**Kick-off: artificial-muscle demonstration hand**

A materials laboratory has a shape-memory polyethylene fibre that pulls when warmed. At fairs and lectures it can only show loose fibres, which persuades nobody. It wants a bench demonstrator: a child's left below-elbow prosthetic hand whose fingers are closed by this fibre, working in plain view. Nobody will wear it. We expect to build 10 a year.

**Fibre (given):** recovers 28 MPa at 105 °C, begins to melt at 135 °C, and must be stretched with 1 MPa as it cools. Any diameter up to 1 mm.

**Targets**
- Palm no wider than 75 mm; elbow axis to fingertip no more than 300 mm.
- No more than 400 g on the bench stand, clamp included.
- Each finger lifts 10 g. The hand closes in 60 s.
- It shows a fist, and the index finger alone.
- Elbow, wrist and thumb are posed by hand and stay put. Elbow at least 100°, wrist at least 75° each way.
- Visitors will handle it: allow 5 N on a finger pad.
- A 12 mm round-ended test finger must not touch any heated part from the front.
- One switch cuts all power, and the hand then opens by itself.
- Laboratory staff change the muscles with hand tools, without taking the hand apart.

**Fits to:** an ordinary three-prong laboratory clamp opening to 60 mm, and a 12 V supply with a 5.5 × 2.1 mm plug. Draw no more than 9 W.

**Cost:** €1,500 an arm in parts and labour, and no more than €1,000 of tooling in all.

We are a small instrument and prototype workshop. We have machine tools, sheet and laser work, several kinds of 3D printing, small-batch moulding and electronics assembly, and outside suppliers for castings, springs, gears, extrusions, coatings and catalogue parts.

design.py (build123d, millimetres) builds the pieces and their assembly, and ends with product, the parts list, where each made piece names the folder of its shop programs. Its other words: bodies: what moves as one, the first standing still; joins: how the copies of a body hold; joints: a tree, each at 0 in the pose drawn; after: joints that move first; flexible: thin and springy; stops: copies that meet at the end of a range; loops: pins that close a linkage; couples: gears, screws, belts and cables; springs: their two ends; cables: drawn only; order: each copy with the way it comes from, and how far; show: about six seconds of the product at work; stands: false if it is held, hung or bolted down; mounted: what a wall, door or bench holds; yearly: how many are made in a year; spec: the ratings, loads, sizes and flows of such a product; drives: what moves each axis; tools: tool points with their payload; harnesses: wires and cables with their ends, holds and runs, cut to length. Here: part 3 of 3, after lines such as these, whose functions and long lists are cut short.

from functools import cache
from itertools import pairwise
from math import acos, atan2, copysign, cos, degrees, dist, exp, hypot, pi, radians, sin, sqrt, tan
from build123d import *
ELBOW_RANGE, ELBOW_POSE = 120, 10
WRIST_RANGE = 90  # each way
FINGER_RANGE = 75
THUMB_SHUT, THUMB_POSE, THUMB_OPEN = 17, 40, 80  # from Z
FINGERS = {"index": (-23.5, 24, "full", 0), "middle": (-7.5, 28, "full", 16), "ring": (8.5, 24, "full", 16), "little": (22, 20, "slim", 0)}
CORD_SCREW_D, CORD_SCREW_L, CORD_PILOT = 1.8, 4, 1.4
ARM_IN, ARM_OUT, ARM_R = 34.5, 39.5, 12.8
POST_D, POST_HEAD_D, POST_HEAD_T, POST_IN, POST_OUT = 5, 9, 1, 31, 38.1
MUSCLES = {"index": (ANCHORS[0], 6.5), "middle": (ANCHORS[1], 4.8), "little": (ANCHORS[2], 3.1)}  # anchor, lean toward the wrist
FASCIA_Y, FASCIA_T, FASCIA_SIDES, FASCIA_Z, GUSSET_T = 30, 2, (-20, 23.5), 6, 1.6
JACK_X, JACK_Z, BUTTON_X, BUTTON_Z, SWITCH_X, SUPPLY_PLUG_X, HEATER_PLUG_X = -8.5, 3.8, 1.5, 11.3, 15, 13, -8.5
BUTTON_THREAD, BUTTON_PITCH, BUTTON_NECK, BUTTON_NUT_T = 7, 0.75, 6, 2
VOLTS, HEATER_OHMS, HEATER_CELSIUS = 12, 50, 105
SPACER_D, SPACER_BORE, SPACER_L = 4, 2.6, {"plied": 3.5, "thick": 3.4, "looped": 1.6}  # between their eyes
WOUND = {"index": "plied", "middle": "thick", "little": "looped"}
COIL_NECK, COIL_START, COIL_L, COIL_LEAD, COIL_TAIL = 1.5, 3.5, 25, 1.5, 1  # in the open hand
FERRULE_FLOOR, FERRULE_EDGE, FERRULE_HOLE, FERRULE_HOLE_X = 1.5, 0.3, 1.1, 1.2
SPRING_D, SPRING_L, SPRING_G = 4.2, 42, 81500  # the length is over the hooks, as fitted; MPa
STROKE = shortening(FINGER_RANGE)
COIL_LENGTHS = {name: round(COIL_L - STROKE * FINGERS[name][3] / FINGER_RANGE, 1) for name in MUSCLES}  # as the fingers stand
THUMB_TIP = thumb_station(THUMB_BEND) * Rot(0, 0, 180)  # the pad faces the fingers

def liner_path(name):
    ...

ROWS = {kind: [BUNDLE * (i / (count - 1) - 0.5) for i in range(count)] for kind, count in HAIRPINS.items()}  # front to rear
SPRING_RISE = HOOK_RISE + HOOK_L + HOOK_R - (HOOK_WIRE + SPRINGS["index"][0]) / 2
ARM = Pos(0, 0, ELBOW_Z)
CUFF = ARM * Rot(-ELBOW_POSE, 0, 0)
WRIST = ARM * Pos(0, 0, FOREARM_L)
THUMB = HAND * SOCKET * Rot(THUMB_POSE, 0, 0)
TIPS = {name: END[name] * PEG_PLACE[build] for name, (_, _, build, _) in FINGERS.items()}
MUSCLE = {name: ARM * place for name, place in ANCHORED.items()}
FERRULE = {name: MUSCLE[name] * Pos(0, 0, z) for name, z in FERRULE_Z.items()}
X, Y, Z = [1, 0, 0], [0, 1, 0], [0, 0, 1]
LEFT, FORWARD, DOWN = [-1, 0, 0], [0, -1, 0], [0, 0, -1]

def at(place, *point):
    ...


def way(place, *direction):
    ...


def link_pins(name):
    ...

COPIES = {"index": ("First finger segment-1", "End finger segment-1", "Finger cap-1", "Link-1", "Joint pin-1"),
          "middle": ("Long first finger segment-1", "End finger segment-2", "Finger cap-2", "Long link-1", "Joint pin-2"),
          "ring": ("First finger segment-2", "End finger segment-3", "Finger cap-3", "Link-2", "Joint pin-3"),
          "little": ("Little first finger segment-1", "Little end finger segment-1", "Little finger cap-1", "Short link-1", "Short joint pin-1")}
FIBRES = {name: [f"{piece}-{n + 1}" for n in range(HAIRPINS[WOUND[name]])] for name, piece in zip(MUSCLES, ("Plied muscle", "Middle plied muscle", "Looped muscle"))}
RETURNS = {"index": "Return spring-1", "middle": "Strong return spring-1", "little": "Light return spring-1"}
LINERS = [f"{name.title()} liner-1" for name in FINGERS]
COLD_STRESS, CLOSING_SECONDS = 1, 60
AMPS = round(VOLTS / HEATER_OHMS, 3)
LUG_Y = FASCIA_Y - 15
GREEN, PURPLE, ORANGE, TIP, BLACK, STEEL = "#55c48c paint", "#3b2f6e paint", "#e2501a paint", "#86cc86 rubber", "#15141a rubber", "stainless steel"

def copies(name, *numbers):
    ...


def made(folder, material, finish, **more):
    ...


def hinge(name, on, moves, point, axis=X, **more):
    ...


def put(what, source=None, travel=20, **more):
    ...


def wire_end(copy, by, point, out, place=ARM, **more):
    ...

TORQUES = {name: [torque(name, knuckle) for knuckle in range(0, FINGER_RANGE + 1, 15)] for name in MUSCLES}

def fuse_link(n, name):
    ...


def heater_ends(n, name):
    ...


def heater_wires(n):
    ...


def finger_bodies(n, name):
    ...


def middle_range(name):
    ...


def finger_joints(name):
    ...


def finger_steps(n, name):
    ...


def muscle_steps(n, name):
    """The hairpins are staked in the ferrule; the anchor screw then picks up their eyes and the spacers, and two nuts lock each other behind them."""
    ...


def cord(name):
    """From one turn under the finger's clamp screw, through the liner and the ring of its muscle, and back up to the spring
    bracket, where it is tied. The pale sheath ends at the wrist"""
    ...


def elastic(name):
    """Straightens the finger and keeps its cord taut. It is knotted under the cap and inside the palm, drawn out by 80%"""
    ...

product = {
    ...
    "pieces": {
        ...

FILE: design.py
        "Pane post": made("pane_post", "PA12", "black plastic"),
        "Heater liner": made("heater_liner", "fabric", BLACK),  # insulating PTFE-coated glass cloth
        "Heater fabric": made("heater_fabric", "fabric", BLACK),  # carbon-coated glass cloth, 100 ohms a square
        "Contact strip": made("contact_strip", "copper", "copper"),
        "Carrier": made("carrier", "PA12", "dark grey plastic"),  # dyed after sintering
        "Spring bracket": made("spring_bracket", "PA12", "dark grey plastic"),
        **{name: made(name.lower().replace(" ", "_"), "HDPE", "#d8d4cc plastic", flexible=True, set=True) for name in ("Plied muscle", "Middle plied muscle", "Looped muscle")},
        "Ferrule": made("ferrule", "aluminium 6061-T6", "aluminium"),
        "Ferrule guide": made("ferrule_guide", "PA12", "black plastic"),
        "Spring wire": made("spring_wire", "spring steel", "blackened steel"),
        "Strong return spring": made("strong_return_spring", "spring steel", "blackened steel"),
        "Return spring": made("return_spring", "spring steel", "blackened steel"),
        "Light return spring": made("light_return_spring", "spring steel", "blackened steel"),
        "Controller board": made("controller_board", "FR4", "green plastic"),
        "Strap": {"bought": "hook-and-loop strap 25 x 300", "material": "fabric", "finish": BLACK, "grams": 4},
        "Elbow disc spring stack": {"bought": "three disc springs DIN 2093 B 10 (10 x 5.2 x 0.4) in series, free height 2.1, 190 N at 1.5", "material": "spring steel",
                                    "finish": "blackened steel", "grams": 0.54},
        "Elbow washer": {"bought": "nylon shim washer 5.3 x 15 x 0.5", "material": "PA6", "finish": "white plastic", "grams": 0.1},
        "Elbow cap washer": {"bought": "large washer ISO 7093, 3.2 x 9 x 0.8", "material": "stainless steel 304", "finish": STEEL, "grams": 0.35},
        "Elbow screw, thread lock": {"bought": "ISO7380 M3x8"},  # with a polyamide patch, which locks again after each setting
        "Wrist wave washer": {"bought": "wave spring washer 25 x 31.5 x 0.35, free height 2.3, 55 N at 1.2", "material": "spring steel", "finish": "blackened steel", "grams": 0.9},
        "Wrist screw, thread lock": {"bought": "ISO4762 M3x35"},
        "Insert": {"bought": "INSERT M3x5"},
        "Cover screw": {"bought": "TAPPING 2.2x9.5", "finish": "blackened steel"},
        **{liner[:-2]: {"bought": f"PTFE tube 2.5 x 1.5, {liner_path(name).length:.0f} long, {name}", "material": "PTFE", "finish": "white plastic", "flexible": True, "grams": 0.6}
           for name, liner in zip(FINGERS, LINERS)},
        "Cord screw": {"bought": "thread-forming screw for plastics 1.8 x 4, pan head", "material": "stainless steel 304", "finish": STEEL, "grams": 0.2, "threads": [
            {"male": True, "d": CORD_SCREW_D, "pitch": -0.8, "from": [0, 0, 0], "to": [0, 0, -CORD_SCREW_L]}]},
        "Friction ring": {"bought": "ORING 9x2"},
        # Each fuse follows its heater: it bears 105 C for good, and opens below the 135 C at which the fibre begins to melt
        "Thermal fuse": {"bought": "thermal fuse 133 C 1 A with leads", "material": "bakelite", "finish": "white plastic", "grams": 0.2},
        "Thermistor": {"bought": "NTC thermistor 100k with leads", "material": "bakelite", "finish": "#b06a20 plastic", "grams": 0.1},
        "Carrier screw": {"bought": "TAPPING 2.9x9.5"},
        "Guide screw": {"bought": "TAPPING 2.2x9.5", "finish": "blackened steel"},
        "Pane screw": {"bought": "TAPPING 2.2x9.5", "finish": "blackened steel"},
        "Anchor screw": {"bought": "ISO7045 M2.5x25"},
        **{piece: {"bought": f"round spacer {SPACER_D} x {SPACER_BORE} x {length}", "material": "aluminium 6061-T6", "finish": "aluminium", "grams": round(0.02 * length, 2)}
           for piece, length in zip(("Eye spacer", "Middle eye spacer", "Short eye spacer"), SPACER_L.values())},
        "Anchor nut": {"bought": "ISO4032 M2.5"},
        "Split ring": {"bought": "split ring 6 x 0.6", "material": "stainless steel 304", "finish": STEEL, "grams": 0.05},
        "Board screw": {"bought": "TAPPING 2.2x6.5"},
        "Supply socket": {"bought": "JACK 5.5x2.1"},
        "Socket nut": {"bought": "ISO4035 M8x1"},
        "Grip button": {"bought": "momentary push button 7 mm, 24 V 0.5 A", "material": "PA6", "finish": "red plastic", "grams": 2, "threads": [
            {"male": True, "d": BUTTON_THREAD, "pitch": BUTTON_PITCH, "from": [0, 0, 0], "to": [0, 0, BUTTON_NECK]}]},
        "Button nut": {"bought": "panel nut M7 x 0.75", "material": "brass C360", "finish": "chrome", "grams": 0.7, "threads": [
            {"male": False, "d": BUTTON_THREAD, "pitch": BUTTON_PITCH, "from": [0, 0, 0], "to": [0, 0, BUTTON_NUT_T]}]},
        "Stop switch": {"bought": "SWITCH rocker"},
        "Stand clamp": {"bought": "three-prong laboratory clamp", "material": "zinc", "finish": "chrome", "grams": 60},
        "Stand prong sleeve": {"bought": "three-prong laboratory clamp", "material": "rubber", "finish": "#f2622a plastic", "grams": 1},
        "Stand boss head": {"bought": "laboratory boss head", "material": "aluminium A380", "finish": "chrome", "grams": 34},
        "Stand knob": {"bought": "laboratory boss head", "material": "ABS", "finish": "#1c5fb4 plastic", "grams": 1.5},
    },
    "bodies": {
        "forearm": ["Forearm shell-1"],
        "cuff": ["Cuff-1", "Cuff pad-1", "Strap-1"],
        "hand": ["Palm-1", "Palm cover-1", *copies("Cover screw", 1, 2), "Wrist collar-1", "Retaining plate-1", "Wrist wave washer-1", *copies("Wrist screw, thread lock", 1, 2, 3),
                 *copies("Insert", 1, 2, 3), *LINERS, "Knuckle pin-1", "Link pin-1", "Thumb pin-1", "Friction ring-1"],
        "thumb": ["Thumb-1", "Thumb cap-1"],
        **{body: parts for n, name in enumerate(FINGERS, 1) for body, parts in finger_bodies(n, name).items()},
        **{f"{name} muscle end": [f"Ferrule-{n}", *FIBRES[name], f"Split ring-{n}", f"Spring wire-{n}"] for n, name in enumerate(MUSCLES, 1)},
    },
    "joins": [
        *[[copy, "Palm-1", "press"] for copy in ("Knuckle pin-1", "Link pin-1", "Thumb pin-1")],
        *[[copy, "Palm-1", "press"] for copy in copies("Insert", 1, 2, 3)],  # knurled and melted in
        *[join for n, (first, end, cap, _, pin_copy) in enumerate(COPIES.values(), 1)
          for join in ([pin_copy, first, "press"], [f"Link dowel-{n}", end, "press"], [cap, end, "snap"])],
        ["Thumb cap-1", "Thumb-1", "snap"],
        *[[fibre, f"Ferrule-{n}", "stake"] for n, fibres in enumerate(FIBRES.values(), 1) for fibre in fibres],
        ["Cuff pad-1", "Cuff-1", "glue"], ["Stop switch-1", "Carrier-1", "snap"],
        ["Strap-1", "Cuff-1", "tie"],  # led through two loops and closed on itself
        # Silicone for 200 C, silver-filled under the contact strips
        *[[upper, lower, "glue"] for lower, upper in pairwise(["Panel-1", "Felt facing-1", *copies("Felt guard", 1, 2, 3)])],
        *[[copy, f"Heater fabric-{n}", "glue"] for n in (1, 2, 3)
          for copy in (*copies("Felt guard", 1, 2, 3), f"Heater liner-{n}", f"Thermal fuse-{n}", f"Thermistor-{n}", *copies("Contact strip", 2 * n - 1, 2 * n))],
        *[[sleeve_copy, "Forearm shell-1", "clamp"] for sleeve_copy in copies("Stand prong sleeve", 1, 2)], ["Stand boss head-1", "Stand clamp-1", "clamp"],
    ],
    "joints": [
        hinge("elbow", "forearm", "cuff", at(ARM), LEFT, range=[-ELBOW_POSE, ELBOW_RANGE - ELBOW_POSE], holds_by=["Elbow thrust washer-1", "Cuff-1"]),
        hinge("wrist", "forearm", "hand", at(WRIST), Z, range=[-WRIST_RANGE, WRIST_RANGE], holds_by=["Wrist wave washer-1", "Forearm shell-1"]),
        hinge("thumb", "hand", "thumb", at(THUMB), way(THUMB, *X), range=[THUMB_SHUT - THUMB_POSE, THUMB_OPEN - THUMB_POSE], holds_by=["Friction ring-1", "Thumb-1"]),
        *[joint for name in FINGERS for joint in finger_joints(name)],
        *[{"name": f"{name} muscle", "type": "slide", "on": "forearm", "moves": f"{name} muscle end", "at": at(FERRULE[name]), "axis": way(MUSCLE[name], *DOWN),
           "range": [round(STROKE * (end - FINGERS[name][3]) / FINGER_RANGE, 2) for end in (0, FINGER_RANGE)]} for name in MUSCLES],
    ],
    "loops": [{"between": [f"{name} link", f"{name} end"], "at": link_pins(name)[1], "axis": X} for name in FINGERS],
    "couples": [
        *[{"follows": f"{name} muscle", "drive": f"{name} knuckle", "ratio": STROKE / FINGER_RANGE, "cable": True} for name in MUSCLES],
        {"follows": "ring knuckle", "drive": "middle muscle", "ratio": FINGER_RANGE / STROKE, "cable": True},
    ],

    "stops": [
        *[{"joint": "elbow", "at": end - ELBOW_POSE, "between": ["Cuff-1", "Forearm shell-1"]} for end in (0, ELBOW_RANGE)],
        *[{"joint": "wrist", "at": end, "between": ["Wrist collar-1", "Forearm shell-1"]} for end in (-WRIST_RANGE, WRIST_RANGE)],
        *[{"joint": "thumb", "at": end - THUMB_POSE, "between": ["Thumb-1", "Palm-1"]} for end in (THUMB_SHUT, THUMB_OPEN)],
        *[{"joint": f"{name} knuckle", "at": end - FINGERS[name][3], "between": [COPIES[name][0], "Palm-1"]} for name in FINGERS for end in (0, FINGER_RANGE)],
        *[{"joint": f"{name} middle joint", "at": end, "between": list(COPIES[name][:2])} for name in FINGERS for end in middle_range(name)],
        *[{"joint": f"{name} muscle", "at": round(COIL_LENGTHS[name] - COIL_L, 2), "between": [f"Ferrule-{n}", "Ferrule guide-1"]} for n, name in enumerate(MUSCLES, 1)],
    ],
    "springs": [
        *[{"copy": fibre, "from": ["forearm", at(MUSCLE[name], 0, y, 0)], "to": [f"{name} muscle end", at(FERRULE[name], 0, y, FERRULE_FLOOR)]}
          for name in MUSCLES for fibre, y in zip(FIBRES[name], ROWS[WOUND[name]])],
        *[{"copy": copy, "from": [f"{name} muscle end", at(FERRULE[name], 0, 0, SPRING_RISE)], "to": ["forearm", at(FERRULE[name], 0, 0, SPRING_RISE + SPRING_L)]}
          for name, copy in RETURNS.items()],
    ],
    # Each muscle has a heater of its own. Rated is the least torque left over the range and peak the most; middle and ring finger share theirs
    "drives": [{"joint": f"{name} knuckle", "by": [f"Heater fabric-{n}", fibres[0]], "rated": min(TORQUES[name]), "peak": max(TORQUES[name]), "speed": FINGER_RANGE / CLOSING_SECONDS}
               for n, (name, fibres) in enumerate(FIBRES.items(), 1)],
    "tools": [{"on": "Finger cap-1", "at": at(TIPS["index"], 0, -5, 17), "payload_kg": 0.01}],  # what one finger lifts
    # Rails. 12 V, 0.73 A, from a bench supply limited to 1.5 A: socket, Switch link, stop switch, Supply harness, J1, fuse and diode.
    # 5 V, 10 mA, from U2: controller, thermistors and grip button.
    # Three heaters, 50 ohms and 2.9 W each: from J2.1-3 through a thermal fuse and its Fuse link, back through J2.4-6 to Q1-3 (Heater harness).
    # Three thermistors: J2.7-12 to U1 (Heater harness). Grip button: J1.1-2 to U1 (Supply harness).
    # The stop switch cuts both rails, and springs and elastics open the hand.
    # A press of the button closes the chosen fingers: U1 holds their heaters at 105 C until the next press lets go.
    # A long press steps through the grips (fist, index, middle and ring, little). The firmware is left out
    "harnesses": [
        {"name": "Switch link", "after": "Stop switch-1",
         "ends": {"socket": wire_end("Supply socket-1", "solder", (JACK_X + 2.8, LUG_Y + 3, JACK_Z - 1.6), X),
                  "switch": wire_end("Stop switch-1", "solder", (SWITCH_X - 2.4, LUG_Y + 2, FASCIA_Z - 3.5), LEFT)},
         "runs": [["socket", 20, "switch"]],
         "wires": [["DC", "socket.1", "switch.1", "AWG26 silicone red", 3 * AMPS]]},
        {"name": "Supply", "after": "Board screw-2",
         "ends": {"board": {"board": "Controller board-1", "ref": "J1"},
                  "switch": wire_end("Stop switch-1", "solder", (SWITCH_X, LUG_Y, FASCIA_Z + 3.9), Z),
                  "button": wire_end("Grip button-1", "solder", (BUTTON_X, LUG_Y + 1, BUTTON_Z + 0.3), Z, row=X, pitch=4),
                  "socket": wire_end("Supply socket-1", "solder", (JACK_X + 2.8, LUG_Y + 3, JACK_Z + 1.6), [0.9, -0.4, 0])},
         "runs": [["board", 25, "switch"], ["board", 28, "button"], ["board", 42, at(ARM, 8, 14, 9), "socket"]],
         "wires": [["VIN", "board.4", "switch.2", "AWG26 silicone red", 3 * AMPS], ["GND", "board.3", "socket.2", "AWG26 silicone black", 3 * AMPS],
                   ["BUTTON", "board.2", "button.1", "AWG28 PTFE white", 0.001], ["GND", "board.1", "button.2", "AWG28 PTFE black", 0.001]]},
        *[fuse_link(n, name) for n, name in enumerate(MUSCLES, 1)],
        {"name": "Heater", "after": "@controls",
         "ends": {"board": {"board": "Controller board-1", "ref": "J2"}, **{end: place for n, name in enumerate(MUSCLES, 1) for end, place in heater_ends(n, name).items()}},
         "runs": [["board", length, f"{end}{n}"] for end, length in (("strip", 32), ("sensor", 37), ("fuse", 42)) for n in (1, 2, 3)],
         "wires": [wire for n in (1, 2, 3) for wire in heater_wires(n)]},
    ],
    "cables": [*[part for name in FINGERS for part in cord(name)], *[elastic(name) for name in FINGERS]],
    # The elastics are knotted before the link pin goes in, and hold the fingers straight for it. The cords lead the liners onto the
    # retaining plate and are knotted on the spring bracket before it goes in. Last, with the muscles cold, each is wound into its split
    # ring and drawn to length under its finger's screw; no knot is undone to draw the cassette. The clamp's prongs open and take the
    # finished arm; being drawn rigid, they come first here
    "order": [
        put("Forearm shell-1"),
        put(["Stand clamp-1", *copies("Stand prong sleeve", 1, 2, 3)], Z, 40),
        *[finger_steps(n, name) for n, name in enumerate(FINGERS, 1)],
        {"group": "hand", "steps": [
            put("Palm-1"), put(copies("Insert", 1, 2, 3), DOWN, 10), put(LINERS, in_place="threaded"),
            *[put(f"@{name}", Z) for name in FINGERS], put("Knuckle pin-1", LEFT, 70), put("Link pin-1", LEFT, 70),
            put("Palm cover-1", FORWARD), put(copies("Cover screw", 1, 2), FORWARD),
            put("Friction ring-1", FORWARD), put("Thumb-1", FORWARD), put("Thumb pin-1", way(THUMB, *X), 25),
            put("Thumb cap-1", way(THUMB * THUMB_TIP, *Z)), put("Wrist collar-1", DOWN, 45)]},
        put("@hand", Z), put("Wrist wave washer-1", DOWN, 135), put("Retaining plate-1", DOWN, 135), put(copies("Wrist screw, thread lock", 1, 2, 3), DOWN, 165),
        {"group": "springs", "steps": [put("Spring bracket-1"), *[put(copy, path=[[0, 0, 0.4], [0, 6, 0.3], [0, 0, -20]]) for copy in RETURNS.values()]]},
        put("@springs", path=[[0, -2.5, 0], [0, 0, -130]]), put("Carrier screw-2", Y),
        {"group": "controls", "steps": [
            put("Carrier-1"), put("Supply socket-1", Y), put("Socket nut-1", FORWARD, 30), put("Grip button-1", FORWARD, 40), put("Button nut-1", Y), put("Stop switch-1", Y, 25),
            put("Controller board-1", path=[[0, 1.4, 0], [0, 0, 30]]), put(copies("Board screw", 1, 2), Y)]},
        *[muscle_steps(n, name) for n, name in enumerate(MUSCLES, 1)],
        {"group": "muscles", "steps": [put("Ferrule guide-1"), *[put(f"@{name} muscle", way(MUSCLE[name], *DOWN)) for name in MUSCLES],
                                       put(copies("Split ring", 1, 2, 3), in_place="opened")]},
        {"group": "spare anchor", "steps": [put("Anchor screw-4"), put("Anchor nut-4", Y), put("Anchor nut-8", Y)]},
        *[{"group": f"{name} heater", "steps": [put(f"Heater liner-{n}"), *[put(parts, Y) for parts in (
            f"Heater fabric-{n}", copies("Contact strip", 2 * n - 1, 2 * n), f"Thermistor-{n}", f"Thermal fuse-{n}")]]} for n, name in enumerate(MUSCLES, 1)],
        {"group": "cassette", "steps": [
            put("Panel-1"), *[put(felt, FORWARD) for felt in ("Felt facing-1", *copies("Felt guard", 1, 2, 3))], *[put(f"@{name} heater", FORWARD) for name in MUSCLES],
            put("@muscles", FORWARD, 35), put(copies("Guide screw", 1, 2), Y), put("@spare anchor", FORWARD, 35),
            put(copies("Pane post", 1, 2), FORWARD), put(copies("Pane screw", 4, 5), Y), put("@controls", Y),
            put(copies("Anchor nut", 9, 10, 11, 12), Y, 30), put("Pane-1", FORWARD), put(copies("Pane screw", 1, 2, 3), FORWARD)]},
        put("Elbow post-1", path=[[12, 0, 0], [0, -45, 0]]), put("Elbow post-2", path=[[-12, 0, 0], [0, -45, 0]]),
        put("@cassette", DOWN, 80), put("Carrier screw-1", Y), put(copies("Spring wire", 1, 2, 3), in_place="opened"),
        put("Elbow washer-1", LEFT), put("Elbow washer-2", X),
        {"group": "cuff", "steps": [put("Cuff-1"), put("Cuff pad-1", way(CUFF, *DOWN), 55), put("Strap-1", in_place="threaded")]},
        put("@cuff", way(CUFF, *DOWN), 50, aside={"Elbow post-1": [POST_OUT - ARM_IN + 0.1, 0, 0], "Elbow post-2": [ARM_IN - POST_OUT - 0.1, 0, 0]}),
        *[put(f"{piece}-{n}", out) for n, out in ((1, LEFT), (2, X))
          for piece in ("Elbow thrust washer", "Elbow disc spring stack", "Elbow cap washer", "Elbow screw, thread lock")],
        put(["Stand boss head-1", *copies("Stand knob", 1, 2)], Y, 30),
    ],
    "show": [
        {"move": {"thumb": THUMB_OPEN - THUMB_POSE, "middle knuckle": -FINGERS["middle"][3]}, "seconds": 0.8},
        {"move": {f"{name} knuckle": FINGER_RANGE - FINGERS[name][3] for name in MUSCLES}, "seconds": 1.6},
        {"move": {"wrist": 70, "elbow": 70}, "seconds": 1.2},
        {"move": {f"{name} knuckle": 0 for name in MUSCLES}, "seconds": 1.4},
        {"move": {"wrist": 0, "elbow": 0, "thumb": 0}, "seconds": 1.2},
    ],
    "stands": False,
    "mounted": ["Stand boss head-1"],  # on the rod of a bench stand
    "spec": {"grams": 383, "volts": VOLTS, "watts": round(3 * VOLTS * AMPS), "hot": dict.fromkeys(copies("Heater fabric", 1, 2, 3), HEATER_CELSIUS)},  # an estimate: 283 g for the arm and 100 g for the stand's clamp
}
